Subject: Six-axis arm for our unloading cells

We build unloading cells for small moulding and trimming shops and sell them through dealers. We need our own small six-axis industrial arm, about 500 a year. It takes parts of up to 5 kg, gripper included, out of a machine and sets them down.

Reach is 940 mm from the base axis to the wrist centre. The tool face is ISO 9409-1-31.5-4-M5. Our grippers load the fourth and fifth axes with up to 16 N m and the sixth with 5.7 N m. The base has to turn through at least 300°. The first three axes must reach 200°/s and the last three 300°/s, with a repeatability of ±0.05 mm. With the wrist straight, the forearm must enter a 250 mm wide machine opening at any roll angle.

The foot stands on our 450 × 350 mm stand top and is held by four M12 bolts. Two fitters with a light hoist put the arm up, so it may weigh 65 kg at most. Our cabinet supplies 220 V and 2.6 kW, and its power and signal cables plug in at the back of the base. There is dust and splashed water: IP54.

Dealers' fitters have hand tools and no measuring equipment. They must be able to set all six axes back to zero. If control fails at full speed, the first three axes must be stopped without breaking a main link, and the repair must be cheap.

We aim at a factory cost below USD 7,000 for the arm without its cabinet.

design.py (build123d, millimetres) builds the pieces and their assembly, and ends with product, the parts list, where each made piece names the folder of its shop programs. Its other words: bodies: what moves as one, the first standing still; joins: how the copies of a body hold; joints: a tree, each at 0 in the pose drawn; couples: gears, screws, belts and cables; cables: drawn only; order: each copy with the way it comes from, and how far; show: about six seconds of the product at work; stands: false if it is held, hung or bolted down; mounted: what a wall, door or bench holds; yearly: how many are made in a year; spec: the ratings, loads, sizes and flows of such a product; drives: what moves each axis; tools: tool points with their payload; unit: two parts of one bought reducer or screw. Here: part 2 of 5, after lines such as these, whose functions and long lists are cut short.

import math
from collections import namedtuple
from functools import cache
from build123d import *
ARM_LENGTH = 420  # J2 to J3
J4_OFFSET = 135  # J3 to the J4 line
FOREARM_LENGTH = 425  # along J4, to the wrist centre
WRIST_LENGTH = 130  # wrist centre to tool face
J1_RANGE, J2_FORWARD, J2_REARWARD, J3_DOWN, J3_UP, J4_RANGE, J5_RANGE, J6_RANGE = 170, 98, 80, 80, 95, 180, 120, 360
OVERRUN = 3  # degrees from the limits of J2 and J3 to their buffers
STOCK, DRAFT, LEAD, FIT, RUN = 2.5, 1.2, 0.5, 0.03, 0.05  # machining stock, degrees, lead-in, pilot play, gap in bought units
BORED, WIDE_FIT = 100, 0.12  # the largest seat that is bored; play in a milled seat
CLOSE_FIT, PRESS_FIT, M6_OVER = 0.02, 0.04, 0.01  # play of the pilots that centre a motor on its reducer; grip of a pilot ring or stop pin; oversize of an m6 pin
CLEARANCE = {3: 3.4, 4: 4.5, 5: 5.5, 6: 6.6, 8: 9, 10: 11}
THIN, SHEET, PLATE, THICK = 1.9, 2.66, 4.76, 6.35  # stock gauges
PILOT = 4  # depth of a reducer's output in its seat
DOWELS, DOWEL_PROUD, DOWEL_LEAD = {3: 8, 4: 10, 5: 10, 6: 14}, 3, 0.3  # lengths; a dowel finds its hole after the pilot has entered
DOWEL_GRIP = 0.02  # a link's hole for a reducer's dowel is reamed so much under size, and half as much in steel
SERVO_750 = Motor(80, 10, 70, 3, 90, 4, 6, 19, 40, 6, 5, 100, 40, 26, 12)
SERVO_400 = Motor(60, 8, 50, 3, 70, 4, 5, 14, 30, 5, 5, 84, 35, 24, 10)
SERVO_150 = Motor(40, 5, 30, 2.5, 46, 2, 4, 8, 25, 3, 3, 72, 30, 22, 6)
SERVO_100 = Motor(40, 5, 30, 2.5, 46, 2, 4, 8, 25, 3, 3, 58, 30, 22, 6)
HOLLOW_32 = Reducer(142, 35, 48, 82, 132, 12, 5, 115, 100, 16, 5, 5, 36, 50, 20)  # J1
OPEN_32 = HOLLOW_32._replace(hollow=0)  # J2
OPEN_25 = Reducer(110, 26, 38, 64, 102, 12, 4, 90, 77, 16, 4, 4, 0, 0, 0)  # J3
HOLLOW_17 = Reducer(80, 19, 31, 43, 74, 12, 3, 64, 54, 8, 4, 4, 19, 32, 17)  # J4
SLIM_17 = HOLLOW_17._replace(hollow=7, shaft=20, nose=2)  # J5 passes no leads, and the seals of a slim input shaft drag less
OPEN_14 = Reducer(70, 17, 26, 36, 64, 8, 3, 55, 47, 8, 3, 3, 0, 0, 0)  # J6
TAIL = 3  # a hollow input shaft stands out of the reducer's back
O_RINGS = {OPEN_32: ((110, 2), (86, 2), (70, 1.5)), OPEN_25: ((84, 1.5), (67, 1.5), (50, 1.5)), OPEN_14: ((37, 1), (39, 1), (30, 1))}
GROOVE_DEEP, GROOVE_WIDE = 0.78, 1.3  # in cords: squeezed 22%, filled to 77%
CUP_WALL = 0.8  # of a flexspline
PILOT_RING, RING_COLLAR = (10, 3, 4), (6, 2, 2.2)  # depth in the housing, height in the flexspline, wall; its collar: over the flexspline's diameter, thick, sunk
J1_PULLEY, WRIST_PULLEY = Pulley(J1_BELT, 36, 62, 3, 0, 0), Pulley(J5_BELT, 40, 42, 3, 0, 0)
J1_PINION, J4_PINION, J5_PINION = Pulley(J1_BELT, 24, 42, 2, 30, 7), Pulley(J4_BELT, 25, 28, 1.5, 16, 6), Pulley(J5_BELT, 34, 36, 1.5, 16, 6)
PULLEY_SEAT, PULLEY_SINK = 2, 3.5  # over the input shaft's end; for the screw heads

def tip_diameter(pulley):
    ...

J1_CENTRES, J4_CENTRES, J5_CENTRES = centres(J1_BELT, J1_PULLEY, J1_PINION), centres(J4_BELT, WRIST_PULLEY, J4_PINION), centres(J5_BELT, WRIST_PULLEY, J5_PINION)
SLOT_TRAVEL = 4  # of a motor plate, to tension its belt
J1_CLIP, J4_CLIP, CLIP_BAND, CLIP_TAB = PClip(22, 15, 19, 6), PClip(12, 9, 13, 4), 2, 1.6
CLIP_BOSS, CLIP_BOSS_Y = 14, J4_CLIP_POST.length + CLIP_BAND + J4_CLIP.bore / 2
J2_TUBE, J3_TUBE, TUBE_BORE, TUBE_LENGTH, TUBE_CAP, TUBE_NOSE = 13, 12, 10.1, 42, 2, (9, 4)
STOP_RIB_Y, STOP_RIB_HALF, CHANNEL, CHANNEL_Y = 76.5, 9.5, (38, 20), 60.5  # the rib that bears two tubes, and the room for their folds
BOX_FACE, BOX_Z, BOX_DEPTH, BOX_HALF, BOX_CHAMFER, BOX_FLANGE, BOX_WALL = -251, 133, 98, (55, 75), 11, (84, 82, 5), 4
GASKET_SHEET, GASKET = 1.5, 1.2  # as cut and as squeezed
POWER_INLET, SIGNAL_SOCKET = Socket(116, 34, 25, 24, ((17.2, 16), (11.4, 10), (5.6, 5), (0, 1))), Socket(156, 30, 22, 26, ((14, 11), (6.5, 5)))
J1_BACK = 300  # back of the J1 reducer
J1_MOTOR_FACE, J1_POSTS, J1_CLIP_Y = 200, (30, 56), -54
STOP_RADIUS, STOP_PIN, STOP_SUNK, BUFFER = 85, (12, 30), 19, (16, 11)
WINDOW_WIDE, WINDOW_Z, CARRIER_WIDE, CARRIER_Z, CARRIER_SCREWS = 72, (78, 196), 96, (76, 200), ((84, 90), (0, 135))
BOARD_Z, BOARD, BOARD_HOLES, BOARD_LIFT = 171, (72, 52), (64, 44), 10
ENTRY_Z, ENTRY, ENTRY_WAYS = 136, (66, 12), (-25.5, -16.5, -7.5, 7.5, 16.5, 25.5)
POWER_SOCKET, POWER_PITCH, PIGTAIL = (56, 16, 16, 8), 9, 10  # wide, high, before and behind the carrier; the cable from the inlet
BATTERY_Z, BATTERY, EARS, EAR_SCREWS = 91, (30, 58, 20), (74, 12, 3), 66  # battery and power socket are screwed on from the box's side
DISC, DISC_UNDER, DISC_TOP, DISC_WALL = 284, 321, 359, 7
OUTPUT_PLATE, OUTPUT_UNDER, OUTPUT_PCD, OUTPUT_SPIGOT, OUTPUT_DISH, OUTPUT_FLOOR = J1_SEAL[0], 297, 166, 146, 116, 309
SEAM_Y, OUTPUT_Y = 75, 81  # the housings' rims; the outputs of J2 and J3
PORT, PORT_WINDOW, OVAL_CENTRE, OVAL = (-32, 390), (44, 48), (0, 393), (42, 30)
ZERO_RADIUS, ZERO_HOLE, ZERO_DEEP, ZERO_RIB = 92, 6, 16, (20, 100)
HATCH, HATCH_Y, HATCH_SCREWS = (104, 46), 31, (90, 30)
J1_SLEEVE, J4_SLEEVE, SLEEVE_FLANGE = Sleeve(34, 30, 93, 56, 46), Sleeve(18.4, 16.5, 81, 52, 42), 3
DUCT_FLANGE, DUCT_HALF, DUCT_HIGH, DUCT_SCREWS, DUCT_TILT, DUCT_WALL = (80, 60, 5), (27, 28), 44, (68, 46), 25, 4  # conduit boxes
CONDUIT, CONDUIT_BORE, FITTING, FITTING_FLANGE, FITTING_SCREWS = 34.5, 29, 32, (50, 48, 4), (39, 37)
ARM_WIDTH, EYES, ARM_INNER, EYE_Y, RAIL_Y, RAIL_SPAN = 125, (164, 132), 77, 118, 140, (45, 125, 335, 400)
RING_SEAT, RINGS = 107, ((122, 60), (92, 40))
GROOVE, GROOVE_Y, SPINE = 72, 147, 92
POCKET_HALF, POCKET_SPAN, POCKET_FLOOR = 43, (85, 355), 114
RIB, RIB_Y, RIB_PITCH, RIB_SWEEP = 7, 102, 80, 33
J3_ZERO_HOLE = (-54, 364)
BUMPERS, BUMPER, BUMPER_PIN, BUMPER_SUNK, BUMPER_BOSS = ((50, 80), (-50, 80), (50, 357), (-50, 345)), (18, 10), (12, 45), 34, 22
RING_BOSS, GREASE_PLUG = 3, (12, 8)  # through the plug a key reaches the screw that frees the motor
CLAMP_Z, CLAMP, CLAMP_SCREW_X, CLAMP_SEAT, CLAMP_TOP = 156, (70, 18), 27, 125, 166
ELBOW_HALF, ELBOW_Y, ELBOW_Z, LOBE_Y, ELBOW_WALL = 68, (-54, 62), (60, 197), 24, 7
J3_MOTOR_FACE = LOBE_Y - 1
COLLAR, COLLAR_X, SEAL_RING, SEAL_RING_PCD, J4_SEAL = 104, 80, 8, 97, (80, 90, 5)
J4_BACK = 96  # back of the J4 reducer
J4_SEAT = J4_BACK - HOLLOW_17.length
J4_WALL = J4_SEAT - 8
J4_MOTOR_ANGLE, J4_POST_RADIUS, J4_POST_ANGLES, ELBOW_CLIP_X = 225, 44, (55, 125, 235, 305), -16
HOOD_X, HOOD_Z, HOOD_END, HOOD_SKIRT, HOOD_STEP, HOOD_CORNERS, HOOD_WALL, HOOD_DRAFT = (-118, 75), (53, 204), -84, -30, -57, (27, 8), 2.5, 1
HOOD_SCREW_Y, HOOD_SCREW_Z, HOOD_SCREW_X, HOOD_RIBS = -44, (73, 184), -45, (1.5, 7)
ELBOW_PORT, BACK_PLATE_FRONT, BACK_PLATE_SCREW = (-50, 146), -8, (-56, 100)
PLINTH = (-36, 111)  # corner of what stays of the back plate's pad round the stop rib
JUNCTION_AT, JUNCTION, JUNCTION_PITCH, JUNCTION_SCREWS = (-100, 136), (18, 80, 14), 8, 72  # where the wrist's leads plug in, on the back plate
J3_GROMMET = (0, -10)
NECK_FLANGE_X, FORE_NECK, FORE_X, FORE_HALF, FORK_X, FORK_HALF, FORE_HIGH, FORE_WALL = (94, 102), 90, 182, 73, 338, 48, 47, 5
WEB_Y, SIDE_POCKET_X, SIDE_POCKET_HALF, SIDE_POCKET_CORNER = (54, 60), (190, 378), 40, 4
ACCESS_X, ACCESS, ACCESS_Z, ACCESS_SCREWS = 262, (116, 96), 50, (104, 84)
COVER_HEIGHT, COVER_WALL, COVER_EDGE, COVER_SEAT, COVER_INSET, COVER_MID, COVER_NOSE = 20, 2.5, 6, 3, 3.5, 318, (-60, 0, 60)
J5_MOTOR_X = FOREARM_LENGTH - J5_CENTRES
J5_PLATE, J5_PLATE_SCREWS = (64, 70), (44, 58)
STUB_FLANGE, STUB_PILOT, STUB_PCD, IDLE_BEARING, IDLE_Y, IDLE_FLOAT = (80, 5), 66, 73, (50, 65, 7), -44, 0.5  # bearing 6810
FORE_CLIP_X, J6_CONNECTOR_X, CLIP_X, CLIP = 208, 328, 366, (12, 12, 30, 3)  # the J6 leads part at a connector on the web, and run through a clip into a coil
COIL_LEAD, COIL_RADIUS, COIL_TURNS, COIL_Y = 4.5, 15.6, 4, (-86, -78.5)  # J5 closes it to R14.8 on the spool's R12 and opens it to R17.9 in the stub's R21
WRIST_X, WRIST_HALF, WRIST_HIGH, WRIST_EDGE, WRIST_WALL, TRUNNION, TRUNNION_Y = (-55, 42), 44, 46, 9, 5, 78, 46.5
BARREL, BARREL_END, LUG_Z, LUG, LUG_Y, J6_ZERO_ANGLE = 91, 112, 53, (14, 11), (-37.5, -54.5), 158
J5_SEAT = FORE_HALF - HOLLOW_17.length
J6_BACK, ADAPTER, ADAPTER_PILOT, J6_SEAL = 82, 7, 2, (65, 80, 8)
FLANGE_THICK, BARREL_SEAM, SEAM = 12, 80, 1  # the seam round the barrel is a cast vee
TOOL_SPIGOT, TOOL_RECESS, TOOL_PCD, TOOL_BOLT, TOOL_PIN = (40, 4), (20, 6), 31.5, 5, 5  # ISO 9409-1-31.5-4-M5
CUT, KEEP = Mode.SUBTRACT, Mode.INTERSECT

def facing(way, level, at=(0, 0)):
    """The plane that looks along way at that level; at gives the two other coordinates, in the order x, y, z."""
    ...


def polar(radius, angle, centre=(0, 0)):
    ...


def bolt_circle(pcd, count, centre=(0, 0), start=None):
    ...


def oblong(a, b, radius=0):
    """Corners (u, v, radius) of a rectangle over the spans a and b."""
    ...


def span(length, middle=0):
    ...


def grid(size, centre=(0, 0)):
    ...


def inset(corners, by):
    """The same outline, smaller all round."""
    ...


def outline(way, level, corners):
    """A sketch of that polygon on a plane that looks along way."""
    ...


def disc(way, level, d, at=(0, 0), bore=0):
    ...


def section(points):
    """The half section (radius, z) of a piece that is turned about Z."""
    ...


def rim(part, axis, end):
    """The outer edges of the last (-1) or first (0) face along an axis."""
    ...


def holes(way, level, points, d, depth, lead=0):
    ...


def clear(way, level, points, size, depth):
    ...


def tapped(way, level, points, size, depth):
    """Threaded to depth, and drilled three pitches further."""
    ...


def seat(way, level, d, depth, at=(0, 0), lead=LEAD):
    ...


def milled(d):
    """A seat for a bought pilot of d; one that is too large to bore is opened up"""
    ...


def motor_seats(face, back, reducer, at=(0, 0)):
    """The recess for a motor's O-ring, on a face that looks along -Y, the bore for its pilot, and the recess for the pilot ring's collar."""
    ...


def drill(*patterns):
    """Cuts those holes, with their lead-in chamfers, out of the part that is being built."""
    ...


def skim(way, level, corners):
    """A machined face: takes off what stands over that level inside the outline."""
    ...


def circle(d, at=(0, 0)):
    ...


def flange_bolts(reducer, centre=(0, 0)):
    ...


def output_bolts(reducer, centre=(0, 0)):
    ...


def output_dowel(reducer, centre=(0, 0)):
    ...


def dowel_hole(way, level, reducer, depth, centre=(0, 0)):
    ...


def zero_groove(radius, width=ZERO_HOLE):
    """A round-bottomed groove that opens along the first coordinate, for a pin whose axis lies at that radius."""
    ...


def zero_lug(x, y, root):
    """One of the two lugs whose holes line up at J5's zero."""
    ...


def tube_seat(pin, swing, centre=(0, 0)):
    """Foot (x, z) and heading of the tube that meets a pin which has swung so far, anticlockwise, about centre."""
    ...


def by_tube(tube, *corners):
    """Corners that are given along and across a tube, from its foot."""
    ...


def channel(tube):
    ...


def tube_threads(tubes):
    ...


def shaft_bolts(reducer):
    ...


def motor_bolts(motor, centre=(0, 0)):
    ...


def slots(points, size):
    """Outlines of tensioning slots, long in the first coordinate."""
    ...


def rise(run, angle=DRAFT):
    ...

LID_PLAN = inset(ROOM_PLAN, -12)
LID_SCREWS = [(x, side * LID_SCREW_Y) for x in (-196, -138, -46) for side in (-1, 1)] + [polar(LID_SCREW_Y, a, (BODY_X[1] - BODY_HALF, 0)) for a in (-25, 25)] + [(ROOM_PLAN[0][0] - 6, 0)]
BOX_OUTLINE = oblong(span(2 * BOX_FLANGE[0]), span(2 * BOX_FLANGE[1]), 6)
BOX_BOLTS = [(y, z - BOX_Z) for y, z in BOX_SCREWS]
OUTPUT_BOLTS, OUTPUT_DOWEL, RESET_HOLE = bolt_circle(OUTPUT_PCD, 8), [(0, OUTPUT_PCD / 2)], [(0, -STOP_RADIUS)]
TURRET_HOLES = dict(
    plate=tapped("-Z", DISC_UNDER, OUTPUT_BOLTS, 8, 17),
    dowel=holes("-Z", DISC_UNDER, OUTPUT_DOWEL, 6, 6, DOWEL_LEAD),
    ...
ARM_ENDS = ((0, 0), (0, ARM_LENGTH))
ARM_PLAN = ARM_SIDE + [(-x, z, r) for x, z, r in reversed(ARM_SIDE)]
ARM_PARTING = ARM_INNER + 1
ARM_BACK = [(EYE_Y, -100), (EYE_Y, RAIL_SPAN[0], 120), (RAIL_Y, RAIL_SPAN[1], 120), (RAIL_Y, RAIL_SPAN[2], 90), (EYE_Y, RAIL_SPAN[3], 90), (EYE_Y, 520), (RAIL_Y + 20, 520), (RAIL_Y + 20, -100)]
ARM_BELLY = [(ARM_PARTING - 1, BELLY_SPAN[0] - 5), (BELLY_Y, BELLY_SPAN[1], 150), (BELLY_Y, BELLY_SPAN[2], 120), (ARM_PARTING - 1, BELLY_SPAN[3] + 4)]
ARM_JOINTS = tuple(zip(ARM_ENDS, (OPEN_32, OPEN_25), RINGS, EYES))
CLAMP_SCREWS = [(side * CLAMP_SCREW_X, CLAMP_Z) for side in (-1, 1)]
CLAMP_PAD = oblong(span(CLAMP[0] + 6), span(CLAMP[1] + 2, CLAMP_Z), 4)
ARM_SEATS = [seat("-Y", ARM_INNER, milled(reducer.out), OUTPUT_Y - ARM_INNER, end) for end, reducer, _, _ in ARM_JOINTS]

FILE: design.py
ARM_BOLTS = [clear("-Y", OUTPUT_Y, output_bolts(reducer, end), reducer.out_bolt, RING_SEAT - OUTPUT_Y) for end, reducer, _, _ in ARM_JOINTS]
ARM_DOWELS = [dowel_hole("-Y", OUTPUT_Y, reducer, DOWELS[reducer.dowel] - DOWEL_PROUD + 1, end) for end, reducer, _, _ in ARM_JOINTS]
ARM_HOLES = dict(zero=holes("-Y", ARM_PARTING, [(0, ZERO_RADIUS), J3_ZERO_HOLE], ZERO_HOLE, RAIL_Y - ARM_PARTING), clamp=tapped("+Y", CLAMP_SEAT, CLAMP_SCREWS, 5, 10.5),
                 plugs=tapped("+Y", RING_SEAT + RING_BOSS, ARM_ENDS, GREASE_PLUG[0], 13), bumpers=holes("-Y", ARM_INNER, BUMPERS, round(BUMPER_PIN[0] + M6_OVER - PRESS_FIT, 2), BUMPER_SUNK + 1))


def bumper_bosses(root):
    high, r = root - ARM_INNER + 2, BUMPER_BOSS / 2
    with BuildPart() as boss:
        revolve(section([(0, 0), (r + rise(high, 2), 0), (r, high), (0, high)]), Axis.Z)
    return [facing("-Y", root, point).location * Rot(0, 0, 90) * boss.part for point in BUMPERS]


@cache
def upper_arm_skin():
    with BuildPart() as arm:
        extrude(outline("+Y", ARM_PARTING, ARM_PLAN), RAIL_Y + 5 - ARM_PARTING, taper=1.5)
        extrude(outline("+X", -100, ARM_BACK), 200, mode=CUT)
        fillet([e for e in arm.edges() if e.bounding_box().min.Y > EYE_Y - 1 and not (e.geom_type == GeomType.LINE and abs(e.center().X) < 1)], 8)
        add(bumper_bosses(ARM_PARTING + 2))
        # the conduit's groove, with a saddle for its clamp
        with BuildPart(mode=CUT):
            extrude(disc("+Z", RINGS[0][0] / 2 - 22, GROOVE, (0, GROOVE_Y)), ARM_LENGTH - (RINGS[0][0] + RINGS[1][0]) / 2 + 44)
            extrude(outline("-Y", CLAMP_SEAT + 2, oblong(span(GROOVE + 10), span(CLAMP[1] - 2, CLAMP_Z))), 30, taper=-2, mode=CUT)
        for end, reducer, ring, eye in ARM_JOINTS:
            extrude(disc("-Y", ARM_PARTING, eye - 8, end), ARM_PARTING - ARM_INNER + 2, taper=5)
            extrude(disc("+Y", RING_SEAT + RING_BOSS, ring[0] - 2, end), 33, taper=-2, mode=CUT)
    return arm.part


@cache
def upper_arm_room():
    """The arch of the inner side, its ribbed pockets, and a grease room in each eye."""
    middle = sum(POCKET_SPAN) / 2
    with BuildPart() as room:
        extrude(outline("+Y", ARM_PARTING - 1, oblong(span(2 * POCKET_HALF), POCKET_SPAN, 6)), POCKET_FLOOR - ARM_PARTING + 1, taper=2)
        extrude(disc("+Z", 0, SPINE, (0, GROOVE_Y)), ARM_LENGTH, mode=CUT)
        for k in (-1, 0, 1):
            z, sweep = middle + k * RIB_PITCH, -k * rise(POCKET_HALF + 5, RIB_SWEEP)
            for side in (-1, 1):
                x = side * (POCKET_HALF + 5)
                extrude(outline("+Y", RIB_Y, [(x, z - RIB / 2), (x, z + RIB / 2), (side * 2, z + sweep + RIB / 2), (side * 2, z + sweep - RIB / 2)]), 20, taper=-2, mode=CUT)
        extrude(outline("+X", -100, ARM_BELLY), 200)
        for end, reducer, _, _ in ARM_JOINTS:
            extrude(disc("+Y", ARM_INNER - 2, reducer.spline - 4, end), 22, taper=8)
        add(bumper_bosses(POCKET_FLOOR + 1), mode=CUT)
    return room.part


def make_upper_arm():
    with BuildPart() as arm:
        add(upper_arm_skin())
        add(upper_arm_room(), mode=CUT)
        for end, reducer, ring, eye in ARM_JOINTS:
            skim("-Y", ARM_INNER, circle(eye, end))
            extrude(disc("+Y", RING_SEAT, ring[0] + 2, end, ring[1]), 30, mode=CUT)
        for point in BUMPERS:
            skim("-Y", ARM_INNER, circle(BUMPER_BOSS + 3, point))
        extrude(outline("+Y", CLAMP_SEAT, CLAMP_PAD), RAIL_Y - CLAMP_SEAT, mode=CUT)
        drill(*ARM_SEATS, *ARM_BOLTS, *ARM_DOWELS, *ARM_HOLES.values())
    return arm.part


# ================================================================ elbow housing: origin on J3, x along the forearm
J4_AT = (0, J4_OFFSET)
J3_BACK = OUTPUT_Y - OPEN_25.length
ELBOW_FRONT = [(ELBOW_Y[1], -ELBOW_HALF - 10), (ELBOW_Y[1], ELBOW_Z[1], 4), (ELBOW_Y[0], ELBOW_Z[1], 4), (ELBOW_Y[0], ELBOW_Z[0], 4), (LOBE_Y, ELBOW_Z[0], 24), (LOBE_Y, -ELBOW_HALF - 10)]
ELBOW_SIDE = [(-ELBOW_HALF, -ELBOW_HALF, ELBOW_HALF), (ELBOW_HALF, -ELBOW_HALF, ELBOW_HALF), (ELBOW_HALF, ELBOW_Z[1] + 10), (-ELBOW_HALF, ELBOW_Z[1] + 10)]
ELBOW_ROOM = oblong((ELBOW_Y[0] - 30, ELBOW_Y[1] - ELBOW_WALL), (ELBOW_Z[0] + ELBOW_WALL, ELBOW_Z[1] - ELBOW_WALL), 6)
J3_PAD = oblong(span(SERVO_400.side + 6), span(SERVO_400.side + 6), 7)
PLATE_PAD = oblong((-ELBOW_HALF, BACK_PLATE_FRONT), (ELBOW_Z[0] + 10, ELBOW_Z[1] - 8), 5)
PLATE_FACE = ELBOW_Y[1] + 0.5
PLATE_SEATS = [oblong((-ELBOW_HALF - 12, PLINTH[0]), (PLATE_PAD[0][1] - 6, ELBOW_Z[1] + 2), 10), oblong((PLINTH[0] - 20, 12), (PLINTH[1], ELBOW_Z[1] + 2), 10)]
ELBOW_NOTCH = oblong((-ELBOW_HALF - 30, ELBOW_PORT[0] + PORT_WINDOW[0] / 2 + 2), span(PORT_WINDOW[1] + 2, ELBOW_PORT[1] + 1), 12)
J3_RIM, ELBOW_CLIP = circle(EYES[1] + 4), (ELBOW_CLIP_X, J4_OFFSET + J4_CLIP.offset)
ELBOW_DUCT_SCREWS = grid(DUCT_SCREWS, ELBOW_PORT)
J4_POSTS = [polar(J4_POST_RADIUS, J4_MOTOR_ANGLE + angle, J4_AT) for angle in J4_POST_ANGLES]
SEAL_RING_SCREWS = bolt_circle(SEAL_RING_PCD, 6)
J3_TUBES = [tube_seat((x, z - ARM_LENGTH), swing) for (x, z), swing in zip(BUMPERS[2:], (J3_DOWN + OVERRUN, -J3_UP - OVERRUN))]
ELBOW_RIB = [*by_tube(J3_TUBES[0], (STOCK, -26), (STOCK, STOP_RIB_HALF), (-20, STOP_RIB_HALF, 10)), (0, PLINTH[1] - 1), *by_tube(J3_TUBES[1], (-14, -STOP_RIB_HALF, 10), (STOCK, -STOP_RIB_HALF), (STOCK, 36))]
ELBOW_SEATS = dict(
    j3=seat("+Y", SEAM_Y, milled(OPEN_25.d), SEAM_Y - J3_BACK),
    **motor_seats(J3_MOTOR_FACE, J3_BACK, OPEN_25),
    well=seat("+X", COLLAR_X, HOLLOW_17.d + 6, COLLAR_X - J4_SEAT - PILOT, J4_AT),
    pilot=seat("+X", J4_SEAT + PILOT, HOLLOW_17.out, PILOT, J4_AT),
    passage=seat("+X", J4_SEAT, WRIST_PULLEY.rim + 2, J4_SEAT - J4_WALL + STOCK, J4_AT, lead=0))
ELBOW_HOLES = dict(
    j3=tapped("+Y", J3_BACK, flange_bolts(OPEN_25), 4, 10.2),
    plate=tapped("+Y", PLATE_FACE, [BACK_PLATE_SCREW, *ELBOW_DUCT_SCREWS[1:3]], 4, 11),
    zero=holes("+Y", ELBOW_Y[1], [(J3_ZERO_HOLE[1] - ARM_LENGTH, -J3_ZERO_HOLE[0])], ZERO_HOLE, ZERO_DEEP),
    clip=tapped("+Y", PLATE_FACE, [ELBOW_CLIP], 4, PLATE_FACE - CLIP_BOSS_Y),
    motor=tapped("-Y", J3_MOTOR_FACE, motor_bolts(SERVO_400), 5, 13.2),
    output=clear("+X", J4_SEAT, output_bolts(HOLLOW_17, J4_AT), 4, J4_SEAT - J4_WALL + STOCK),
    dowel=dowel_hole("+X", J4_SEAT, HOLLOW_17, J4_SEAT - J4_WALL + STOCK, J4_AT),
    ring=tapped("+X", COLLAR_X, bolt_circle(SEAL_RING_PCD, 6, J4_AT), 3, 7),
    posts=tapped("-X", J4_WALL, J4_POSTS, 4, 7.2),
    hood=tapped("+X", ELBOW_HALF, [(HOOD_SCREW_Y, z) for z in HOOD_SCREW_Z], 4, 8))
ELBOW_JIG = dict(
    top=tapped("+Z", ELBOW_Z[1], [(HOOD_SCREW_X, HOOD_SCREW_Y)], 4, 11),
    bottom=tapped("-Z", ELBOW_Z[0], [(HOOD_SCREW_X, HOOD_SCREW_Y)], 4, 11),
    tubes=tube_threads(J3_TUBES),
    grommet=holes("-Z", ELBOW_Z[0], [J3_GROMMET], 18, ELBOW_WALL + 3))


@cache
def elbow_skin():
    with BuildPart() as rib:
        extrude(outline("+Y", ELBOW_Y[1] - 5, ELBOW_RIB), 30)
        edge = STOP_RIB_Y - rise(ELBOW_HALF)
        extrude(outline("+Z", 0, [(-ELBOW_HALF, 0), (ELBOW_HALF, 0), (ELBOW_HALF, edge), (0, STOP_RIB_Y), (-ELBOW_HALF, edge)]), J4_OFFSET, mode=KEEP)
    with BuildPart() as skin:
        for way in ("+X", "-X"):
            extrude(outline(way, 0, ELBOW_FRONT), ELBOW_HALF + 5, taper=1)
        extrude(outline("+Y", -100, ELBOW_SIDE), 200, mode=KEEP)
        extrude(disc("+Y", ELBOW_Y[1] - 5, EYES[1] + 1), SEAM_Y + STOCK - ELBOW_Y[1] + 5)
        extrude(disc("+X", ELBOW_HALF, COLLAR + 0.5, J4_AT), COLLAR_X + STOCK - ELBOW_HALF, taper=2)
        extrude(outline("-Y", LOBE_Y + 2, J3_PAD), LOBE_Y + 2 - J3_MOTOR_FACE + 2, taper=5)
        extrude(outline("-X", 0, oblong((ELBOW_Y[1] - 4, PLATE_FACE + 3), (PLATE_PAD[0][1], PLATE_PAD[2][1]), 2)), ELBOW_HALF, taper=1)
        add(rib.part)
        extrude(disc("-X", COLLAR_X + STOCK, HOLLOW_17.d, J4_AT), COLLAR_X - J4_SEAT - PILOT, taper=3, mode=CUT)
    return skin.part


@cache
def elbow_room():
    with BuildPart() as room:
        extrude(outline("+X", -ELBOW_HALF - 1, inset(ELBOW_ROOM, -rise(15))), ELBOW_HALF + 1 + J4_WALL - 2, taper=0.5)
        fillet(rim(room.part, Axis.X, -1), 4)
        extrude(disc("+Y", CLIP_BOSS_Y, CLIP_BOSS, ELBOW_CLIP), 5, taper=-10, mode=CUT)
        extrude(disc("-Y", SEAM_Y + STOCK, OPEN_25.d - 4), SEAM_Y - J3_BACK, taper=1)
        extrude(disc("-Y", J3_BACK + STOCK, SERVO_400.pilot - 5), 30)
    return room.part


def make_elbow_housing():
    with BuildPart() as elbow:
        add(elbow_skin())
        add(elbow_room(), mode=CUT)
        skim("+Y", SEAM_Y, J3_RIM)
        for area in PLATE_SEATS:
            extrude(outline("+Y", PLATE_FACE, area), 2 * STOCK, mode=CUT)
        extrude(outline("-Y", PLATE_FACE, ELBOW_NOTCH), ELBOW_WALL + 3, mode=CUT)
        for tube in J3_TUBES:
            extrude(outline("+Y", CHANNEL_Y, channel(tube)), STOP_RIB_Y - CHANNEL_Y, mode=CUT)
        skim("-Y", J3_MOTOR_FACE, inset(J3_PAD, -1))
        skim("+X", COLLAR_X, circle(COLLAR + 6, J4_AT))
        skim("-X", J4_WALL, circle(HOLLOW_17.out + 2, J4_AT))
        for point in J4_POSTS:
            skim("-X", J4_WALL, circle(11, point))
        drill(*ELBOW_SEATS.values(), *ELBOW_HOLES.values(), *ELBOW_JIG.values())
    return elbow.part


# ================================================================ forearm: x along J4
J5_AT = (FOREARM_LENGTH, 0)
NOSE = FOREARM_LENGTH + FORE_HIGH
FORE_SIDE = [(FORE_X, -FORE_HIGH, 4), (NOSE, -FORE_HIGH, FORE_HIGH), (NOSE, FORE_HIGH, FORE_HIGH), (FORE_X, FORE_HIGH, 4)]
FORE_HALF_PLAN = [(FORE_X, FORE_HALF + STOCK, 0), (NOSE + 5, FORE_HALF + STOCK, 0), (NOSE + 5, FORK_HALF, 0), (FORK_X, FORK_HALF, 6)]
FORE_PLAN = FORE_HALF_PLAN + [(x, -y, r) for x, y, r in reversed(FORE_HALF_PLAN)]
SIDE_POCKET = oblong(SIDE_POCKET_X, span(2 * SIDE_POCKET_HALF), SIDE_POCKET_CORNER)
ACCESS_OUTLINE = oblong(span(ACCESS[0], ACCESS_X), span(ACCESS[1]), 5)
ACCESS_WINDOW = oblong(span(ACCESS[0] - 22, ACCESS_X), span(ACCESS[1] - 22), 10)
MOTOR_WINDOW = oblong((J5_MOTOR_X - 31, J5_MOTOR_X + 25), span(46), 4)
CABLE_WINDOW = oblong((200, J5_MOTOR_X + 32), span(62), 10)
J5_PLATE_SEAT = oblong(span(J5_PLATE[0] + 2 * SLOT_TRAVEL + 2, J5_MOTOR_X), span(J5_PLATE[1] + 4), 6)
COVER_SCREWS = [polar(FORE_HIGH - COVER_INSET, angle, J5_AT) for angle in COVER_NOSE] + [(x, side * (FORE_HIGH - inside)) for x, inside in ((COVER_MID, COVER_INSET), (FORE_X + 5, 5)) for side in (-1, 1)]
J4_SLEEVE_SEAT = J4_BACK + 8
J4_GROOVE = [(-y, z, r) for y, z, r in zero_groove(COLLAR / 2)]
CLIP_SCREWS, FORE_CLIP = [(x, COIL_RADIUS - CLIP[1]) for x in (CLIP_X, J6_CONNECTOR_X)], (FORE_CLIP_X, J4_CLIP.offset)
FORE_SEATS = dict(
    j4=seat("-X", NECK_FLANGE_X[0], HOLLOW_17.d, J4_BACK - NECK_FLANGE_X[0]),
    sleeve=seat("-X", J4_BACK, J4_SLEEVE.flange, J4_SLEEVE_SEAT - J4_BACK),
    passage=seat("-X", J4_SLEEVE_SEAT, 32, 10, lead=0),
    j5=seat("+Y", FORE_HALF, HOLLOW_17.d, HOLLOW_17.ring, J5_AT),
    output=seat("+Y", FORE_HALF - HOLLOW_17.ring, STUB_PILOT, 8, J5_AT, lead=0),
    flange=seat("-Y", -FORE_HALF, STUB_FLANGE[0] + 1, STUB_FLANGE[1], J5_AT, lead=0),
    stub=seat("-Y", STUB_FLANGE[1] - FORE_HALF, STUB_PILOT, FORE_HALF - FORK_HALF - STUB_FLANGE[1], J5_AT))
FORE_HOLES = dict(
    j4=tapped("-X", J4_BACK, flange_bolts(HOLLOW_17), 3, 7),
    sleeve=tapped("-X", J4_SLEEVE_SEAT, bolt_circle(J4_SLEEVE.pcd, 4), 3, 9),
    j5=tapped("+Y", FORE_HALF - HOLLOW_17.ring, flange_bolts(HOLLOW_17, J5_AT), 3, 7),
    plate=tapped("+Y", WEB_Y[1], grid(J5_PLATE_SCREWS, (J5_MOTOR_X, 0)), 4, 9),
    left=tapped("+Y", FORE_HALF, COVER_SCREWS, 3, 8),
    stub=tapped("-Y", STUB_FLANGE[1] - FORE_HALF, bolt_circle(STUB_PCD, 6, J5_AT), 3, 8),
    right=tapped("-Y", -FORE_HALF, COVER_SCREWS, 3, 8),
    clip=tapped("-Y", -WEB_Y[1], CLIP_SCREWS, 3, 8.5),
    post=tapped("+Y", WEB_Y[1] + 1.5, [FORE_CLIP], 4, WEB_Y[1] + 1.5 - CLIP_BOSS_Y),
    lug=holes("-Y", LUG_Y[1] - LUG[1] / 2, [(FOREARM_LENGTH, LUG_Z)], ZERO_HOLE, LUG[1]),
    top=tapped("+Z", ACCESS_Z, grid(ACCESS_SCREWS, (ACCESS_X, 0)), 3, 9),
    bottom=tapped("-Z", -ACCESS_Z, grid(ACCESS_SCREWS, (ACCESS_X, 0)), 3, 9))


@cache
def forearm_skin():
    with BuildPart() as skin:
        extrude(outline("-Z", 0, FORE_PLAN), FORE_HIGH + 3, taper=1)
        mirror(about=Plane.XY)
        extrude(outline("+Y", -100, [(FORE_X - 5, -FORE_HIGH), *FORE_SIDE[1:3], (FORE_X - 5, FORE_HIGH)]), 200, mode=KEEP)
        start, end = NECK_FLANGE_X
        revolve(outline("+Z", 0, [(start - STOCK, 0), (start - STOCK, COLLAR / 2), (end, COLLAR / 2, 1), (end + 0.5, FORE_NECK / 2, 3), (FORE_X + 3, FORE_NECK / 2), (FORE_X + 3, 0)]), Axis.X)
        for way, side in (("+Z", 1), ("-Z", -1)):
            extrude(outline(way, side * FORE_HIGH, inset(ACCESS_OUTLINE, -1)), ACCESS_Z + 2 - FORE_HIGH, taper=8)
        add(zero_lug(FOREARM_LENGTH, LUG_Y[1], FORE_HIGH - 3))
    return skin.part


@cache
def forearm_room():
    with BuildPart() as room:
        for way in ("+Z", "-Z"):
            extrude(outline(way, 0, oblong((FORE_X + FORE_WALL + 1, FORK_X - FORE_WALL - 1), span(2 * WEB_Y[0]), 6)), FORE_HIGH - FORE_WALL, taper=1)
        fillet([*rim(room.part, Axis.Z, 0), *rim(room.part, Axis.Z, -1)], 3)
        extrude(disc("+Y", CLIP_BOSS_Y, CLIP_BOSS, FORE_CLIP), 5, taper=-10, mode=CUT)
        start = J4_SLEEVE_SEAT + 7
        revolve(outline("+Z", 0, [(start - 27, 0), (start - 27, 13), (start, 13), (start + 0.6, FORE_NECK / 2 - FORE_WALL - 1, 4), (FORE_X + 10, FORE_NECK / 2 - FORE_WALL - 1), (FORE_X + 10, 0)]), Axis.X)
        for way, side in (("+Z", 1), ("-Z", -1)):
            extrude(outline(way, side * 35, ACCESS_WINDOW), 18, taper=DRAFT)
        extrude(outline("+Y", WEB_Y[1] + 1.5, SIDE_POCKET), 15)
        extrude(outline("-Y", -WEB_Y[1], SIDE_POCKET), 16.5)
        extrude(outline("+Y", 45, MOTOR_WINDOW), 20)
        extrude(outline("-Y", -45, CABLE_WINDOW), 20)
        extrude(disc("+Y", -FORE_HALF - 3.5, STUB_PILOT - 5, J5_AT), 2 * FORE_HALF + 7)
        extrude(disc("+Y", FORE_HALF - HOLLOW_17.ring + STOCK, HOLLOW_17.d - 5, J5_AT), HOLLOW_17.ring + 1)
    return room.part


def make_forearm():
    with BuildPart() as forearm:
        add(forearm_skin())
        add(forearm_room(), mode=CUT)
        skim("-X", NECK_FLANGE_X[0], circle(COLLAR + 6))
        for way, side in (("+Y", 1), ("-Y", -1)):
            skim(way, side * FORE_HALF, inset(FORE_SIDE, -5))
        for way, side in (("+Z", 1), ("-Z", -1)):
            skim(way, side * ACCESS_Z, inset(ACCESS_OUTLINE, -5))
        skim("+Y", WEB_Y[1], J5_PLATE_SEAT)
        extrude(outline("+X", NECK_FLANGE_X[0], J4_GROOVE), NECK_FLANGE_X[1] - NECK_FLANGE_X[0] + 1, mode=CUT)
        drill(*FORE_SEATS.values(), *FORE_HOLES.values())
    return forearm.part

# ================================================================ wrist housing: origin at the wrist centre, x along J6
J5_WALL = J5_SEAT - 8
J6_LEDGE = J6_BACK - ADAPTER
WRIST_SEATS = dict(
    pilot=seat("+Y", TRUNNION_Y, HOLLOW_17.out, TRUNNION_Y - J5_SEAT),
    passage=seat("+Y", J5_SEAT, HOLLOW_17.shaft + 6, J5_SEAT - J5_WALL + STOCK, lead=0),
    bearing=seat("-Y", -TRUNNION_Y, IDLE_BEARING[1], TRUNNION_Y + IDLE_Y + IDLE_BEARING[2] + IDLE_FLOAT),
    shoulder=seat("-Y", IDLE_Y + IDLE_BEARING[2] + IDLE_FLOAT, IDLE_BEARING[1] - 2.5, 6, lead=0),
    seal=seat("+X", BARREL_END, J6_SEAL[1], J6_SEAL[2]),
    j6=seat("+X", BARREL_END - J6_SEAL[2], OPEN_14.d, BARREL_END - J6_SEAL[2] - J6_LEDGE),
    motor=seat("+X", J6_LEDGE, 57, 16, lead=0))
WRIST_HOLES = dict(
    output=clear("+Y", J5_SEAT, output_bolts(HOLLOW_17), 4, J5_SEAT - J5_WALL + STOCK),
    dowel=dowel_hole("+Y", J5_SEAT, HOLLOW_17, J5_SEAT - J5_WALL + STOCK),
    lug=holes("-Y", LUG_Y[0] - LUG[1] / 2, [(0, LUG_Z)], ZERO_HOLE, LUG[1]),
    j6=tapped("+X", J6_LEDGE, flange_bolts(OPEN_14), 3, 7))


@cache
def wrist_skin():
    with BuildPart() as skin:
        for way in ("+Z", "-Z"):
            extrude(outline(way, 0, oblong(WRIST_X, span(2 * WRIST_HALF), WRIST_EDGE + 2)), WRIST_HIGH, taper=DRAFT)
        fillet([*rim(skin.part, Axis.Z, 0), *rim(skin.part, Axis.Z, -1)], WRIST_EDGE - 2)
        seam = [(BARREL_SEAM - SEAM, BARREL / 2), (BARREL_SEAM, BARREL / 2 - SEAM), (BARREL_SEAM + SEAM, BARREL / 2)]
        revolve(outline("+Z", 0, [(15, 0), (15, BARREL / 2 - 4), (WRIST_X[1] - 8, BARREL / 2, 20), *seam, (BARREL_END + 1.5, BARREL / 2), (BARREL_END + 1.5, 0)]), Axis.X)
        extrude(disc("+Y", 0, TRUNNION), TRUNNION_Y + 1.5, both=True)
        add(zero_lug(0, LUG_Y[0], WRIST_HIGH - 8))
    return skin.part


@cache
def wrist_room():
    with BuildPart() as room:
        for way in ("+Z", "-Z"):
            extrude(outline(way, 0, oblong((WRIST_X[0] + WRIST_WALL, WRIST_X[1] - WRIST_WALL - 2), (-34, J5_WALL - 2), 6)), WRIST_HIGH - WRIST_WALL, taper=DRAFT)
        fillet([*rim(room.part, Axis.Z, 0), *rim(room.part, Axis.Z, -1)], 4)
        revolve(outline("+Z", 0, [(25, 0), (25, 30), (WRIST_X[1] + 2, BARREL / 2 - 7, 6), (J6_LEDGE - 14, BARREL / 2 - 7, 4), (J6_LEDGE - 13, 26), (J6_LEDGE + STOCK, 26),
                                  (J6_LEDGE + STOCK + 0.5, OPEN_14.d / 2 - 2), (BARREL_END + 3, OPEN_14.d / 2 - 2), (BARREL_END + 3, 0)]), Axis.X)
        extrude(disc("-Y", -25, IDLE_BEARING[1] - 7), 27)
        extrude(disc("+Y", 25, HOLLOW_17.shaft + 2), 27)
    return room.part


def make_wrist_housing():
    with BuildPart() as wrist:
        add(wrist_skin())
        add(wrist_room(), mode=CUT)
        skim("+X", BARREL_END, circle(BARREL + 6))
        for way, side in (("+Y", 1), ("-Y", -1)):
            skim(way, side * TRUNNION_Y, circle(TRUNNION + 6))
        skim("-Y", J5_WALL, circle(WRIST_SEATS["shoulder"].d))
        extrude(Rot(J6_ZERO_ANGLE, 0, 0) * outline("-X", BARREL_END, zero_groove(BARREL / 2)), ZERO_DEEP, mode=CUT)
        drill(*WRIST_SEATS.values(), *WRIST_HOLES.values())
    return wrist.part


# ================================================================ turned pieces: half sections (radius, z), with chamfers
def chamfered(points):
    """Points (radius, z) of a half section whose corners may be (radius, z, chamfer)."""
    found = []
    for k, point in enumerate(points):
        here = complex(*point[:2])
        ways = [complex(*points[n % len(points)][:2]) - here for n in (k - 1, k + 1)]
        found += [here + way / abs(way) * point[2] for way in ways] if len(point) > 2 else [here]
    return [(round(p.real, 3), round(p.imag, 3)) for p in found]


def shaft(d):
    """Radius of a ground or running face that slips into a bore of d."""
    return (d - FIT) / 2


def spigot(d):
    """Radius of a turned spigot that slips into a milled seat of d."""
    return (d - WIDE_FIT) / 2


def cup_pilot(reducer):
    """Radius of a spigot that centres a flexspline by its bore."""
    return reducer.spline / 2 - CUP_WALL - CLOSE_FIT / 2


OUTPUT_SECTION = chamfered([
    (J1_SLEEVE.d / 2, J1_BACK + TAIL + 1), (HOLLOW_32.shaft / 2 + 3, J1_BACK + TAIL + 1), (HOLLOW_32.shaft / 2 + 3, J1_BACK), (HOLLOW_32.d / 2, J1_BACK), (HOLLOW_32.d / 2, OUTPUT_UNDER, LEAD),
    (spigot(OUTPUT_PLATE), OUTPUT_UNDER, 1), (spigot(OUTPUT_PLATE), DISC_UNDER, LEAD), (spigot(OUTPUT_SPIGOT), DISC_UNDER), (spigot(OUTPUT_SPIGOT), DISC_UNDER + PILOT, LEAD),
    (OUTPUT_DISH / 2, DISC_UNDER + PILOT, 2), (OUTPUT_DISH / 2, OUTPUT_FLOOR), (J1_SLEEVE.d / 2, OUTPUT_FLOOR, LEAD)])
OUTPUT_SINK = 9
OUTPUT_HOLES = dict(
    reducer=tapped("-Z", J1_BACK, flange_bolts(HOLLOW_32), 5, 11.5),
    turret=clear("-Z", OUTPUT_UNDER, OUTPUT_BOLTS, 8, DISC_UNDER - OUTPUT_UNDER),
    heads=holes("-Z", OUTPUT_UNDER, OUTPUT_BOLTS, 15, OUTPUT_SINK),
    stop=holes("-Z", OUTPUT_UNDER, [(STOP_RADIUS, 0)], round(STOP_PIN[0] + M6_OVER - PRESS_FIT, 2), STOP_SUNK + 1),
    reset=holes("-Z", OUTPUT_UNDER, RESET_HOLE, TURRET_HOLES["reset"].d, DISC_UNDER - OUTPUT_UNDER),
    dowel=holes("+Z", DISC_UNDER, OUTPUT_DOWEL, 6, DOWELS[6] - DOWEL_PROUD + 1),
    sleeve=tapped("+Z", OUTPUT_FLOOR, bolt_circle(J1_SLEEVE.pcd, 4), 3, 6))


def make_output_plate():  # its rim, hard anodised and greased, is the track of the J1 seal
    with BuildPart() as plate:
        revolve(section(OUTPUT_SECTION), Axis.Z)
        drill(*OUTPUT_HOLES.values())
    return plate.part


def sleeve_section(sleeve):
    return chamfered([(sleeve.bore / 2, -sleeve.length, (sleeve.d - sleeve.bore) / 5), (shaft(sleeve.d) - 0.05, -sleeve.length, 0.3), (shaft(sleeve.d) - 0.05, 0), (shaft(sleeve.flange) - 0.05, 0),
                      (shaft(sleeve.flange) - 0.05, SLEEVE_FLANGE, LEAD), (sleeve.bore / 2, SLEEVE_FLANGE, 1.5)])


def sleeve_holes(sleeve):
    return clear("+Z", SLEEVE_FLANGE, bolt_circle(sleeve.pcd, 4), 3, SLEEVE_FLANGE)


def make_sleeve(sleeve):  # keeps the cables off the fast input shaft
    with BuildPart() as tube:
        revolve(section(sleeve_section(sleeve)), Axis.Z)
        drill(sleeve_holes(sleeve))
    return tube.part


def make_j1_sleeve():
    return make_sleeve(J1_SLEEVE)


def make_j4_sleeve():
    return make_sleeve(J4_SLEEVE)


def tube_section(d):
    hollow = TUBE_LENGTH - TUBE_NOSE[1] - TUBE_CAP
    return chamfered([(0, hollow), (TUBE_BORE / 2, hollow), (TUBE_BORE / 2, 0), (d / 2, 0), (d / 2, hollow + TUBE_CAP, LEAD), (TUBE_NOSE[0] / 2, hollow + TUBE_CAP), (TUBE_NOSE[0] / 2, TUBE_LENGTH, LEAD), (0, TUBE_LENGTH)])


def make_stop_tube(d):
    with BuildPart() as tube:
        revolve(section(tube_section(d)), Axis.Z)
    return tube.part


def make_j2_stop_tube():
    return make_stop_tube(J2_TUBE)


def make_j3_stop_tube():
    return make_stop_tube(J3_TUBE)


def tooth_gap(pulley):
    """Centres of the round root of an HTD gap, which opens along +x, and of the radius at one of its two edges."""
    belt, tip = pulley.belt, tip_diameter(pulley) / 2
    root, edge, apart = tip - belt.depth + belt.groove / 2, tip - belt.edge + 0.02, belt.groove / 2 + belt.edge
    x = (root**2 + edge**2 - apart**2) / (2 * root)
    return Vector(root, 0), Vector(x, math.sqrt(edge**2 - x**2))


def grooves(pulley, level):
    """The tooth gaps of an HTD pulley: a round root that flares into rounded tips."""
    belt, (root, edge) = pulley.belt, tooth_gap(pulley)
    flank, crest, air = edge + (root - edge).normalized() * belt.edge, edge + edge.normalized() * belt.edge, edge + edge.normalized() * belt.groove
    with BuildSketch() as gap:
        with BuildLine():
            RadiusArc((root.X - belt.groove / 2, 0), flank, belt.groove / 2)
            RadiusArc(flank, crest, -belt.edge)
            Polyline(crest, air, (air.X, 0))
            mirror(about=Plane.XZ)
        make_face()
    with BuildSketch(facing("+Z", level)) as sketch:
        with PolarLocations(0, pulley.teeth):
            add(gap.sketch)
    return sketch.sketch


def pulley_section(pulley, reducer):
    """z = 0 is the end of the reducer's input shaft."""
    start = pulley.flange - PULLEY_SEAT
    end, sink = start + pulley.belt.face, reducer.shaft / 2 - 0.25
    return chamfered([(reducer.hollow / 2, 0), (reducer.shaft / 2, 0), (reducer.shaft / 2, -PULLEY_SEAT, 0.3), (pulley.rim / 2, -PULLEY_SEAT, LEAD), (pulley.rim / 2, start, LEAD),
                      (tip_diameter(pulley) / 2, start), (tip_diameter(pulley) / 2, end), (sink, end), (sink, end - PULLEY_SINK), (reducer.hollow / 2, end - PULLEY_SINK)])


def pulley_holes(pulley, reducer):
    level = pulley.flange - PULLEY_SEAT + pulley.belt.face - PULLEY_SINK
    return clear("+Z", level, shaft_bolts(reducer), 3, level)


def make_pulley(pulley, reducer):
    with BuildPart() as wheel:
        revolve(section(pulley_section(pulley, reducer)), Axis.Z)
        extrude(grooves(pulley, pulley.flange - PULLEY_SEAT), pulley.belt.face, mode=CUT)
        drill(pulley_holes(pulley, reducer))
    return wheel.part


def key_top(motor):
    return motor.shaft / 2 + 0.4 * motor.key


def keyway(motor, level):
    return outline("+Z", level, oblong((0, key_top(motor) + 0.3), span(motor.key)))


def pinion_section(pulley, motor):
    """z = 0 is the inner face of its flange."""
    face, end = pulley.belt.face, pulley.belt.face + pulley.boss
    return chamfered([(motor.shaft / 2, -pulley.flange, LEAD), (pulley.rim / 2, -pulley.flange, 0.3), (pulley.rim / 2, 0, 0.3), (tip_diameter(pulley) / 2, 0), (tip_diameter(pulley) / 2, face),
                      (pulley.hub / 2, face), (pulley.hub / 2, end, 0.3), (motor.shaft / 2, end, LEAD)])


def pinion_screw(pulley, motor):
    return tapped("+Y", pulley.hub / 2, [(0, pulley.belt.face + pulley.boss / 2)], 4 if motor.shaft > 10 else 3, (pulley.hub - motor.shaft) / 2 + 1)


def make_pinion(pulley, motor):
    with BuildPart() as wheel:
        revolve(section(pinion_section(pulley, motor)), Axis.Z)
        extrude(grooves(pulley, 0), pulley.belt.face, mode=CUT)
        extrude(keyway(motor, -pulley.flange), pulley.flange + pulley.belt.face + pulley.boss, mode=CUT)
        drill(pinion_screw(pulley, motor))
    return wheel.part


def make_j1_pulley():
    return make_pulley(J1_PULLEY, HOLLOW_32)


def make_wrist_pulley():
    return make_pulley(WRIST_PULLEY, HOLLOW_17)


def make_j5_pulley():
    return make_pulley(WRIST_PULLEY, SLIM_17)


def make_j1_pinion():
    return make_pinion(J1_PINION, SERVO_750)


def make_j4_pinion():
    return make_pinion(J4_PINION, SERVO_150)


def make_j5_pinion():
    return make_pinion(J5_PINION, SERVO_150)


SEAL_RING_SECTION = chamfered([
    (J4_SEAL[0] / 2 + 1, -2), (spigot(ELBOW_SEATS["well"].d), -2, LEAD), (spigot(ELBOW_SEATS["well"].d), 0), (COLLAR / 2, 0, 0.3), (COLLAR / 2, SEAL_RING, LEAD),
    (J4_SEAL[1] / 2, SEAL_RING, LEAD), (J4_SEAL[1] / 2, SEAL_RING - J4_SEAL[2]), (J4_SEAL[0] / 2 + 1, SEAL_RING - J4_SEAL[2])])
SEAL_RING_HOLES = clear("+Z", SEAL_RING, SEAL_RING_SCREWS, 3, SEAL_RING)
RING_GROOVE = 3.5


def make_seal_ring():
    with BuildPart() as ring:
        revolve(section(SEAL_RING_SECTION), Axis.Z)
        extrude(outline("-Z", SEAL_RING, J4_GROOVE), RING_GROOVE, mode=CUT)
        drill(SEAL_RING_HOLES)
    return ring.part


STUB_SHOULDER = IDLE_Y + FORE_HALF - STUB_FLANGE[1]
STUB_SECTION = chamfered([
    (STUB_PILOT / 2 - 4, -STUB_FLANGE[1], 2), (STUB_FLANGE[0] / 2, -STUB_FLANGE[1], LEAD), (STUB_FLANGE[0] / 2, 0), (spigot(STUB_PILOT), 0), (spigot(STUB_PILOT), STUB_SHOULDER - 5, LEAD),
    (IDLE_BEARING[0] / 2 + 2, STUB_SHOULDER - 5), (IDLE_BEARING[0] / 2 + 2, STUB_SHOULDER), (IDLE_BEARING[0] / 2 + 0.006, STUB_SHOULDER), (IDLE_BEARING[0] / 2 + 0.006, STUB_SHOULDER + IDLE_BEARING[2] + LEAD, LEAD),
    (IDLE_BEARING[0] / 2 - 4, STUB_SHOULDER + IDLE_BEARING[2] + LEAD, 1), (IDLE_BEARING[0] / 2 - 4, STUB_SHOULDER - 9, 2), (STUB_PILOT / 2 - 4, STUB_SHOULDER - 9)])
STUB_HOLES = clear("-Z", -STUB_FLANGE[1], bolt_circle(STUB_PCD, 6), 3, STUB_FLANGE[1])


def make_idle_stub():  # carries the wrist's idle bearing and passes the J6 leads
    with BuildPart() as stub:
        revolve(section(STUB_SECTION), Axis.Z)
        drill(STUB_HOLES)
    return stub.part


ADAPTER_RECESS = SERVO_100.pilot / 2 + GROOVE_WIDE * O_RINGS[OPEN_14][2][1], GROOVE_DEEP * O_RINGS[OPEN_14][2][1]
ADAPTER_SECTION = chamfered([
    (SERVO_100.pilot / 2, ADAPTER_RECESS[1], 0.3), ADAPTER_RECESS, (ADAPTER_RECESS[0], 0), (spigot(OPEN_14.d), 0, LEAD), (spigot(OPEN_14.d), ADAPTER, 0.3),
    (cup_pilot(OPEN_14), ADAPTER), (cup_pilot(OPEN_14), ADAPTER + ADAPTER_PILOT, LEAD), (SERVO_100.pilot / 2, ADAPTER + ADAPTER_PILOT, 0.3)])
ADAPTER_HOLES = dict(reducer=clear("+Z", ADAPTER, flange_bolts(OPEN_14), 3, ADAPTER), motor=tapped("+Z", ADAPTER, motor_bolts(SERVO_100), 4, ADAPTER))


def make_motor_adapter():  # its bore and spigot, turned in one chucking, centre the J6 motor on its reducer within 0.02
    with BuildPart() as adapter:
        revolve(section(ADAPTER_SECTION), Axis.Z)
        drill(*ADAPTER_HOLES.values())
    return adapter.part


def pilot_ring_section(reducer, motor):
    """z = 0 is the floor of the reducer's seat."""
    (deep, high, wall), (over, thick, sunk) = PILOT_RING, RING_COLLAR
    r, collar = (motor.pilot + PRESS_FIT) / 2, (reducer.spline + over) / 2
    return chamfered([(motor.pilot / 2 - wall, -deep, 0.3), (r, -deep, LEAD), (r, -sunk), (collar, -sunk), (collar, thick - sunk), (cup_pilot(reducer), thick - sunk),
                      (cup_pilot(reducer), high, LEAD), (motor.pilot / 2 - wall, high, 0.3)])


def make_pilot_ring(reducer, motor):  # pressed into the bore that takes the motor's pilot and shut in by the reducer, it centres the reducer on the motor within 0.02
    with BuildPart() as ring:
        revolve(section(pilot_ring_section(reducer, motor)), Axis.Z)
    return ring.part


def make_j2_pilot_ring():
    return make_pilot_ring(OPEN_32, SERVO_750)


def make_j3_pilot_ring():
    return make_pilot_ring(OPEN_25, SERVO_400)


J6_SEAT = J6_BACK + OPEN_14.length
TOOL_FACE = WRIST_LENGTH - J6_SEAT
TOOL_LAND = TOOL_FACE - TOOL_SPIGOT[1]
TOOL_BACK = TOOL_LAND - FLANGE_THICK
TOOL_SECTION = chamfered([
    (0, 0), (OPEN_14.out / 2, 0), (OPEN_14.out / 2, -PILOT, LEAD), (shaft(J6_SEAL[0]), -PILOT, 1), (shaft(J6_SEAL[0]), TOOL_BACK), (BARREL / 2, TOOL_BACK, LEAD), (BARREL / 2, TOOL_LAND, 1),
    (shaft(TOOL_SPIGOT[0]), TOOL_LAND), (shaft(TOOL_SPIGOT[0]), TOOL_FACE, LEAD), (TOOL_RECESS[0] / 2, TOOL_FACE, LEAD), (TOOL_RECESS[0] / 2, TOOL_FACE - TOOL_RECESS[1]), (0, TOOL_FACE - TOOL_RECESS[1])])
TOOL_SINK, TOOL_GROOVE = 6, 5
TOOL_HOLES = dict(
    output=clear("+Z", TOOL_LAND - TOOL_SINK, output_bolts(OPEN_14), 3, TOOL_LAND - TOOL_SINK),
    heads=holes("+Z", TOOL_LAND, output_bolts(OPEN_14), 6, TOOL_SINK),
    tool=tapped("+Z", TOOL_FACE, bolt_circle(TOOL_PCD, 4), TOOL_BOLT, 9),
    pin=holes("+Z", TOOL_FACE, [(0, TOOL_PCD / 2)], TOOL_PIN, 7),
    dowel=holes("-Z", 0, output_dowel(OPEN_14), OPEN_14.dowel - DOWEL_GRIP / 2, 6))


def make_tool_flange():
    with BuildPart() as flange:
        revolve(section(TOOL_SECTION), Axis.Z)
        extrude(Rot(0, 0, J6_ZERO_ANGLE) * outline("+Z", TOOL_BACK, zero_groove(BARREL / 2)), TOOL_GROOVE, mode=CUT)
        drill(*TOOL_HOLES.values())
    return flange.part


# ================================================================ flat pieces: gauge, outline, cut-outs, tapped holes
Flat = namedtuple("Flat", "gauge outline windows taps", defaults=(None,))


def circles(d, points):
    return [circle(d, point) for point in points]


def motor_plate(gauge, corners, motor, at, turn, posts, size, windows=(), taps=()):
    bolts = [*bolt_circle(motor.pcd, motor.bolts, at, 45 + turn), *taps]
    return Flat(gauge, corners, [circle(motor.pilot + 0.4, at), *slots(posts, size), *windows], tapped("+Z", gauge, bolts, motor.bolt, gauge))


def clamp_ring(reducer, ring, gauge=PLATE):
    """Spreads the load of a reducer's output screws over the casting."""
    return Flat(gauge, circle(ring[0]), [*circles(CLEARANCE[reducer.out_bolt], output_bolts(reducer)), circle(ring[1] + 0.6)])


STANDOFF, CLINCH_NUT = 4.2, (5.4, 7.9, 2)  # self-clinching M3 standoff; M4 nut: shank, body, height
BOARD_POSTS = grid(BOARD_HOLES, (0, BOARD_Z))
BATTERY_BOLTS, POWER_BOLTS = ([(u, z) for u in span(EAR_SCREWS)] for z in (BATTERY_Z, POWER_INLET.z))
JUNCTION_BOLTS = [(JUNCTION_AT[0], z) for z in span(JUNCTION_SCREWS, JUNCTION_AT[1])]
HOOD_PLAN = [(HOOD_X[0], HOOD_Z[0], HOOD_CORNERS[0]), (HOOD_X[1], HOOD_Z[0], HOOD_CORNERS[1]), (HOOD_X[1], HOOD_Z[1], HOOD_CORNERS[1]), (HOOD_X[0], HOOD_Z[1], HOOD_CORNERS[0])]
CLINCH_POINTS = [ELBOW_DUCT_SCREWS[0], ELBOW_DUCT_SCREWS[3]]
BOTTOM_PLATE = Flat(SHEET, LID_PLAN, circles(CLEARANCE[4], LID_SCREWS))
BOARD_CARRIER = Flat(SHEET, oblong(span(CARRIER_WIDE), CARRIER_Z, 14), [
    *circles(CLEARANCE[4], grid(*CARRIER_SCREWS)), *circles(STANDOFF, BOARD_POSTS), oblong(span(ENTRY[0]), span(ENTRY[1], ENTRY_Z), ENTRY[1] / 2),
    oblong(span(POWER_SOCKET[0] + 1), span(POWER_SOCKET[1] + 1, POWER_INLET.z), 1.5)], tapped("+Z", SHEET, BATTERY_BOLTS + POWER_BOLTS, 3, SHEET))
BOX_GASKET = Flat(GASKET_SHEET, BOX_OUTLINE, [*circles(CLEARANCE[5], BOX_BOLTS), oblong(span(2 * (BOX_HALF[0] - BOX_WALL)), span(2 * (BOX_HALF[1] - BOX_WALL)), 16)])
TURRET_COVER = Flat(SHEET, oblong(span(HATCH[0]), span(HATCH[1]), 6), circles(CLEARANCE[3], grid(HATCH_SCREWS)))
ACCESS_PLATE = Flat(SHEET, oblong(span(ACCESS[0]), span(ACCESS[1]), 5), circles(CLEARANCE[3], grid(ACCESS_SCREWS)))
BACK_PLATE_EDGE = [(2 - ELBOW_HALF, HOOD_Z[0], 3), (2 - ELBOW_HALF, 77, 6), (PLINTH[0] - 2, 98, 6), (PLINTH[0] - 2, PLINTH[1] + 2, 4), (BACK_PLATE_FRONT, PLINTH[1] + 2, 4),
                   (BACK_PLATE_FRONT, HOOD_Z[1] - 19, 4), (HOOD_STEP + 19, HOOD_Z[1] - 19, 10), (HOOD_STEP, HOOD_Z[1], 3)]
BACK_PLATE = Flat(THIN, [HOOD_PLAN[0], *BACK_PLATE_EDGE, HOOD_PLAN[3]], [
    *circles(CLEARANCE[4], [BACK_PLATE_SCREW, *ELBOW_DUCT_SCREWS[1:3]]), *circles(CLEARANCE[3], JUNCTION_BOLTS), *circles(CLINCH_NUT[0], CLINCH_POINTS),
    oblong(span(PORT_WINDOW[0], ELBOW_PORT[0]), span(PORT_WINDOW[1], ELBOW_PORT[1] + 1), 12)])
J2_RING, J3_RING = clamp_ring(OPEN_32, RINGS[0]), clamp_ring(OPEN_25, RINGS[1])
J1_RING, WRIST_RING = clamp_ring(HOLLOW_32, (114, 85), SHEET), clamp_ring(HOLLOW_17, (62, 44), THIN)
J1_MOTOR_PLATE = motor_plate(THICK, oblong(span(96), span(2 * J1_POSTS[1] + 22), 8), SERVO_750, (0, 0), 0, grid((2 * J1_POSTS[0], 2 * J1_POSTS[1])), 6, taps=[(0, J1_CLIP_Y)])
J4_PLATE_POSTS = [polar(J4_POST_RADIUS, angle) for angle in J4_POST_ANGLES]
J4_MOTOR_PLATE = motor_plate(PLATE, [(-35, -44, 8), (35, -44, 8), (42, -23, 6), (78, -23, 5), (78, 23, 13), (42, 23, 6), (35, 44, 8), (-35, 44, 8)], SERVO_150, (J4_CENTRES, 0), 90,
                             J4_PLATE_POSTS, 4, [circle(46)])
J5_MOTOR_PLATE = motor_plate(PLATE, oblong(span(J5_PLATE[0]), span(J5_PLATE[1] + 2), 6), SERVO_150, (0, 0), 90, grid(J5_PLATE_SCREWS), 4)


def make_flat(flat):
    with BuildPart() as plate:
        extrude(outline("+Z", 0, flat.outline), flat.gauge)
        extrude([outline("+Z", 0, window).face() for window in flat.windows], flat.gauge, mode=CUT)
        if flat.taps:
            drill(flat.taps)
    return plate.part


def make_bottom_plate():
    return make_flat(BOTTOM_PLATE)


def make_board_carrier():
    return make_flat(BOARD_CARRIER)


def make_box_gasket():
    return make_flat(BOX_GASKET)


def make_turret_cover():
    return make_flat(TURRET_COVER)


def make_access_plate():
    return make_flat(ACCESS_PLATE)


def make_back_plate():
    return make_flat(BACK_PLATE)


def make_j1_ring():
    return make_flat(J1_RING)


def make_wrist_ring():
    return make_flat(WRIST_RING)


def make_j2_ring():
    return make_flat(J2_RING)


def make_j3_ring():
    return make_flat(J3_RING)


def make_j1_motor_plate():
    return make_flat(J1_MOTOR_PLATE)


def make_j4_motor_plate():
    return make_flat(J4_MOTOR_PLATE)


def make_j5_motor_plate():
    return make_flat(J5_MOTOR_PLATE)


BOARD_THICK = 1.6
ENCODER_BOARD = Flat(BOARD_THICK, oblong(span(BOARD[0]), span(BOARD[1]), 3), circles(3.2, grid(BOARD_HOLES)))
ENCODER_PLUGS = [(u, 10) for u in ENTRY_WAYS]
TRUNK_PLUG, BATTERY_PLUGS = (0, SIGNAL_SOCKET.z - BOARD_Z), ((30, -6), (-30, -6))


def make_encoder_board():  # joins the six encoders to the signal socket and to the back-up battery
    return make_flat(ENCODER_BOARD)


CLAMP_HIGH = CLAMP_TOP - CLAMP_SEAT
CLAMP_RIB = (1.8, 1.4)  # wide, high: lies in a groove of the conduit
CLAMP_OUTLINE = [(-CLAMP[0] / 2, 0, 1), (CLAMP[0] / 2, 0, 1), (CLAMP[0] / 2, CLAMP_HIGH, 3), (-CLAMP[0] / 2, CLAMP_HIGH, 3)]
CLAMP_ARCH = oblong(span(CONDUIT), (-CONDUIT / 2, CONDUIT), CONDUIT / 2)
CLAMP_HOLES = clear("+Y", CLAMP_HIGH, [(x, CLAMP[1] / 2) for x, _ in CLAMP_SCREWS], 5, CLAMP_HIGH)


def make_conduit_clamp():
    with BuildPart() as clamp:
        extrude(outline("+Z", 0, CLAMP_OUTLINE), CLAMP[1])
        extrude(outline("+Z", 0, inset(CLAMP_ARCH, CLAMP_RIB[1])), CLAMP[1], mode=CUT)
        for way, level in (("+Z", 0), ("-Z", CLAMP[1])):
            extrude(outline(way, level, CLAMP_ARCH), (CLAMP[1] - CLAMP_RIB[0]) / 2, mode=CUT)
        drill(CLAMP_HOLES)
    return clamp.part
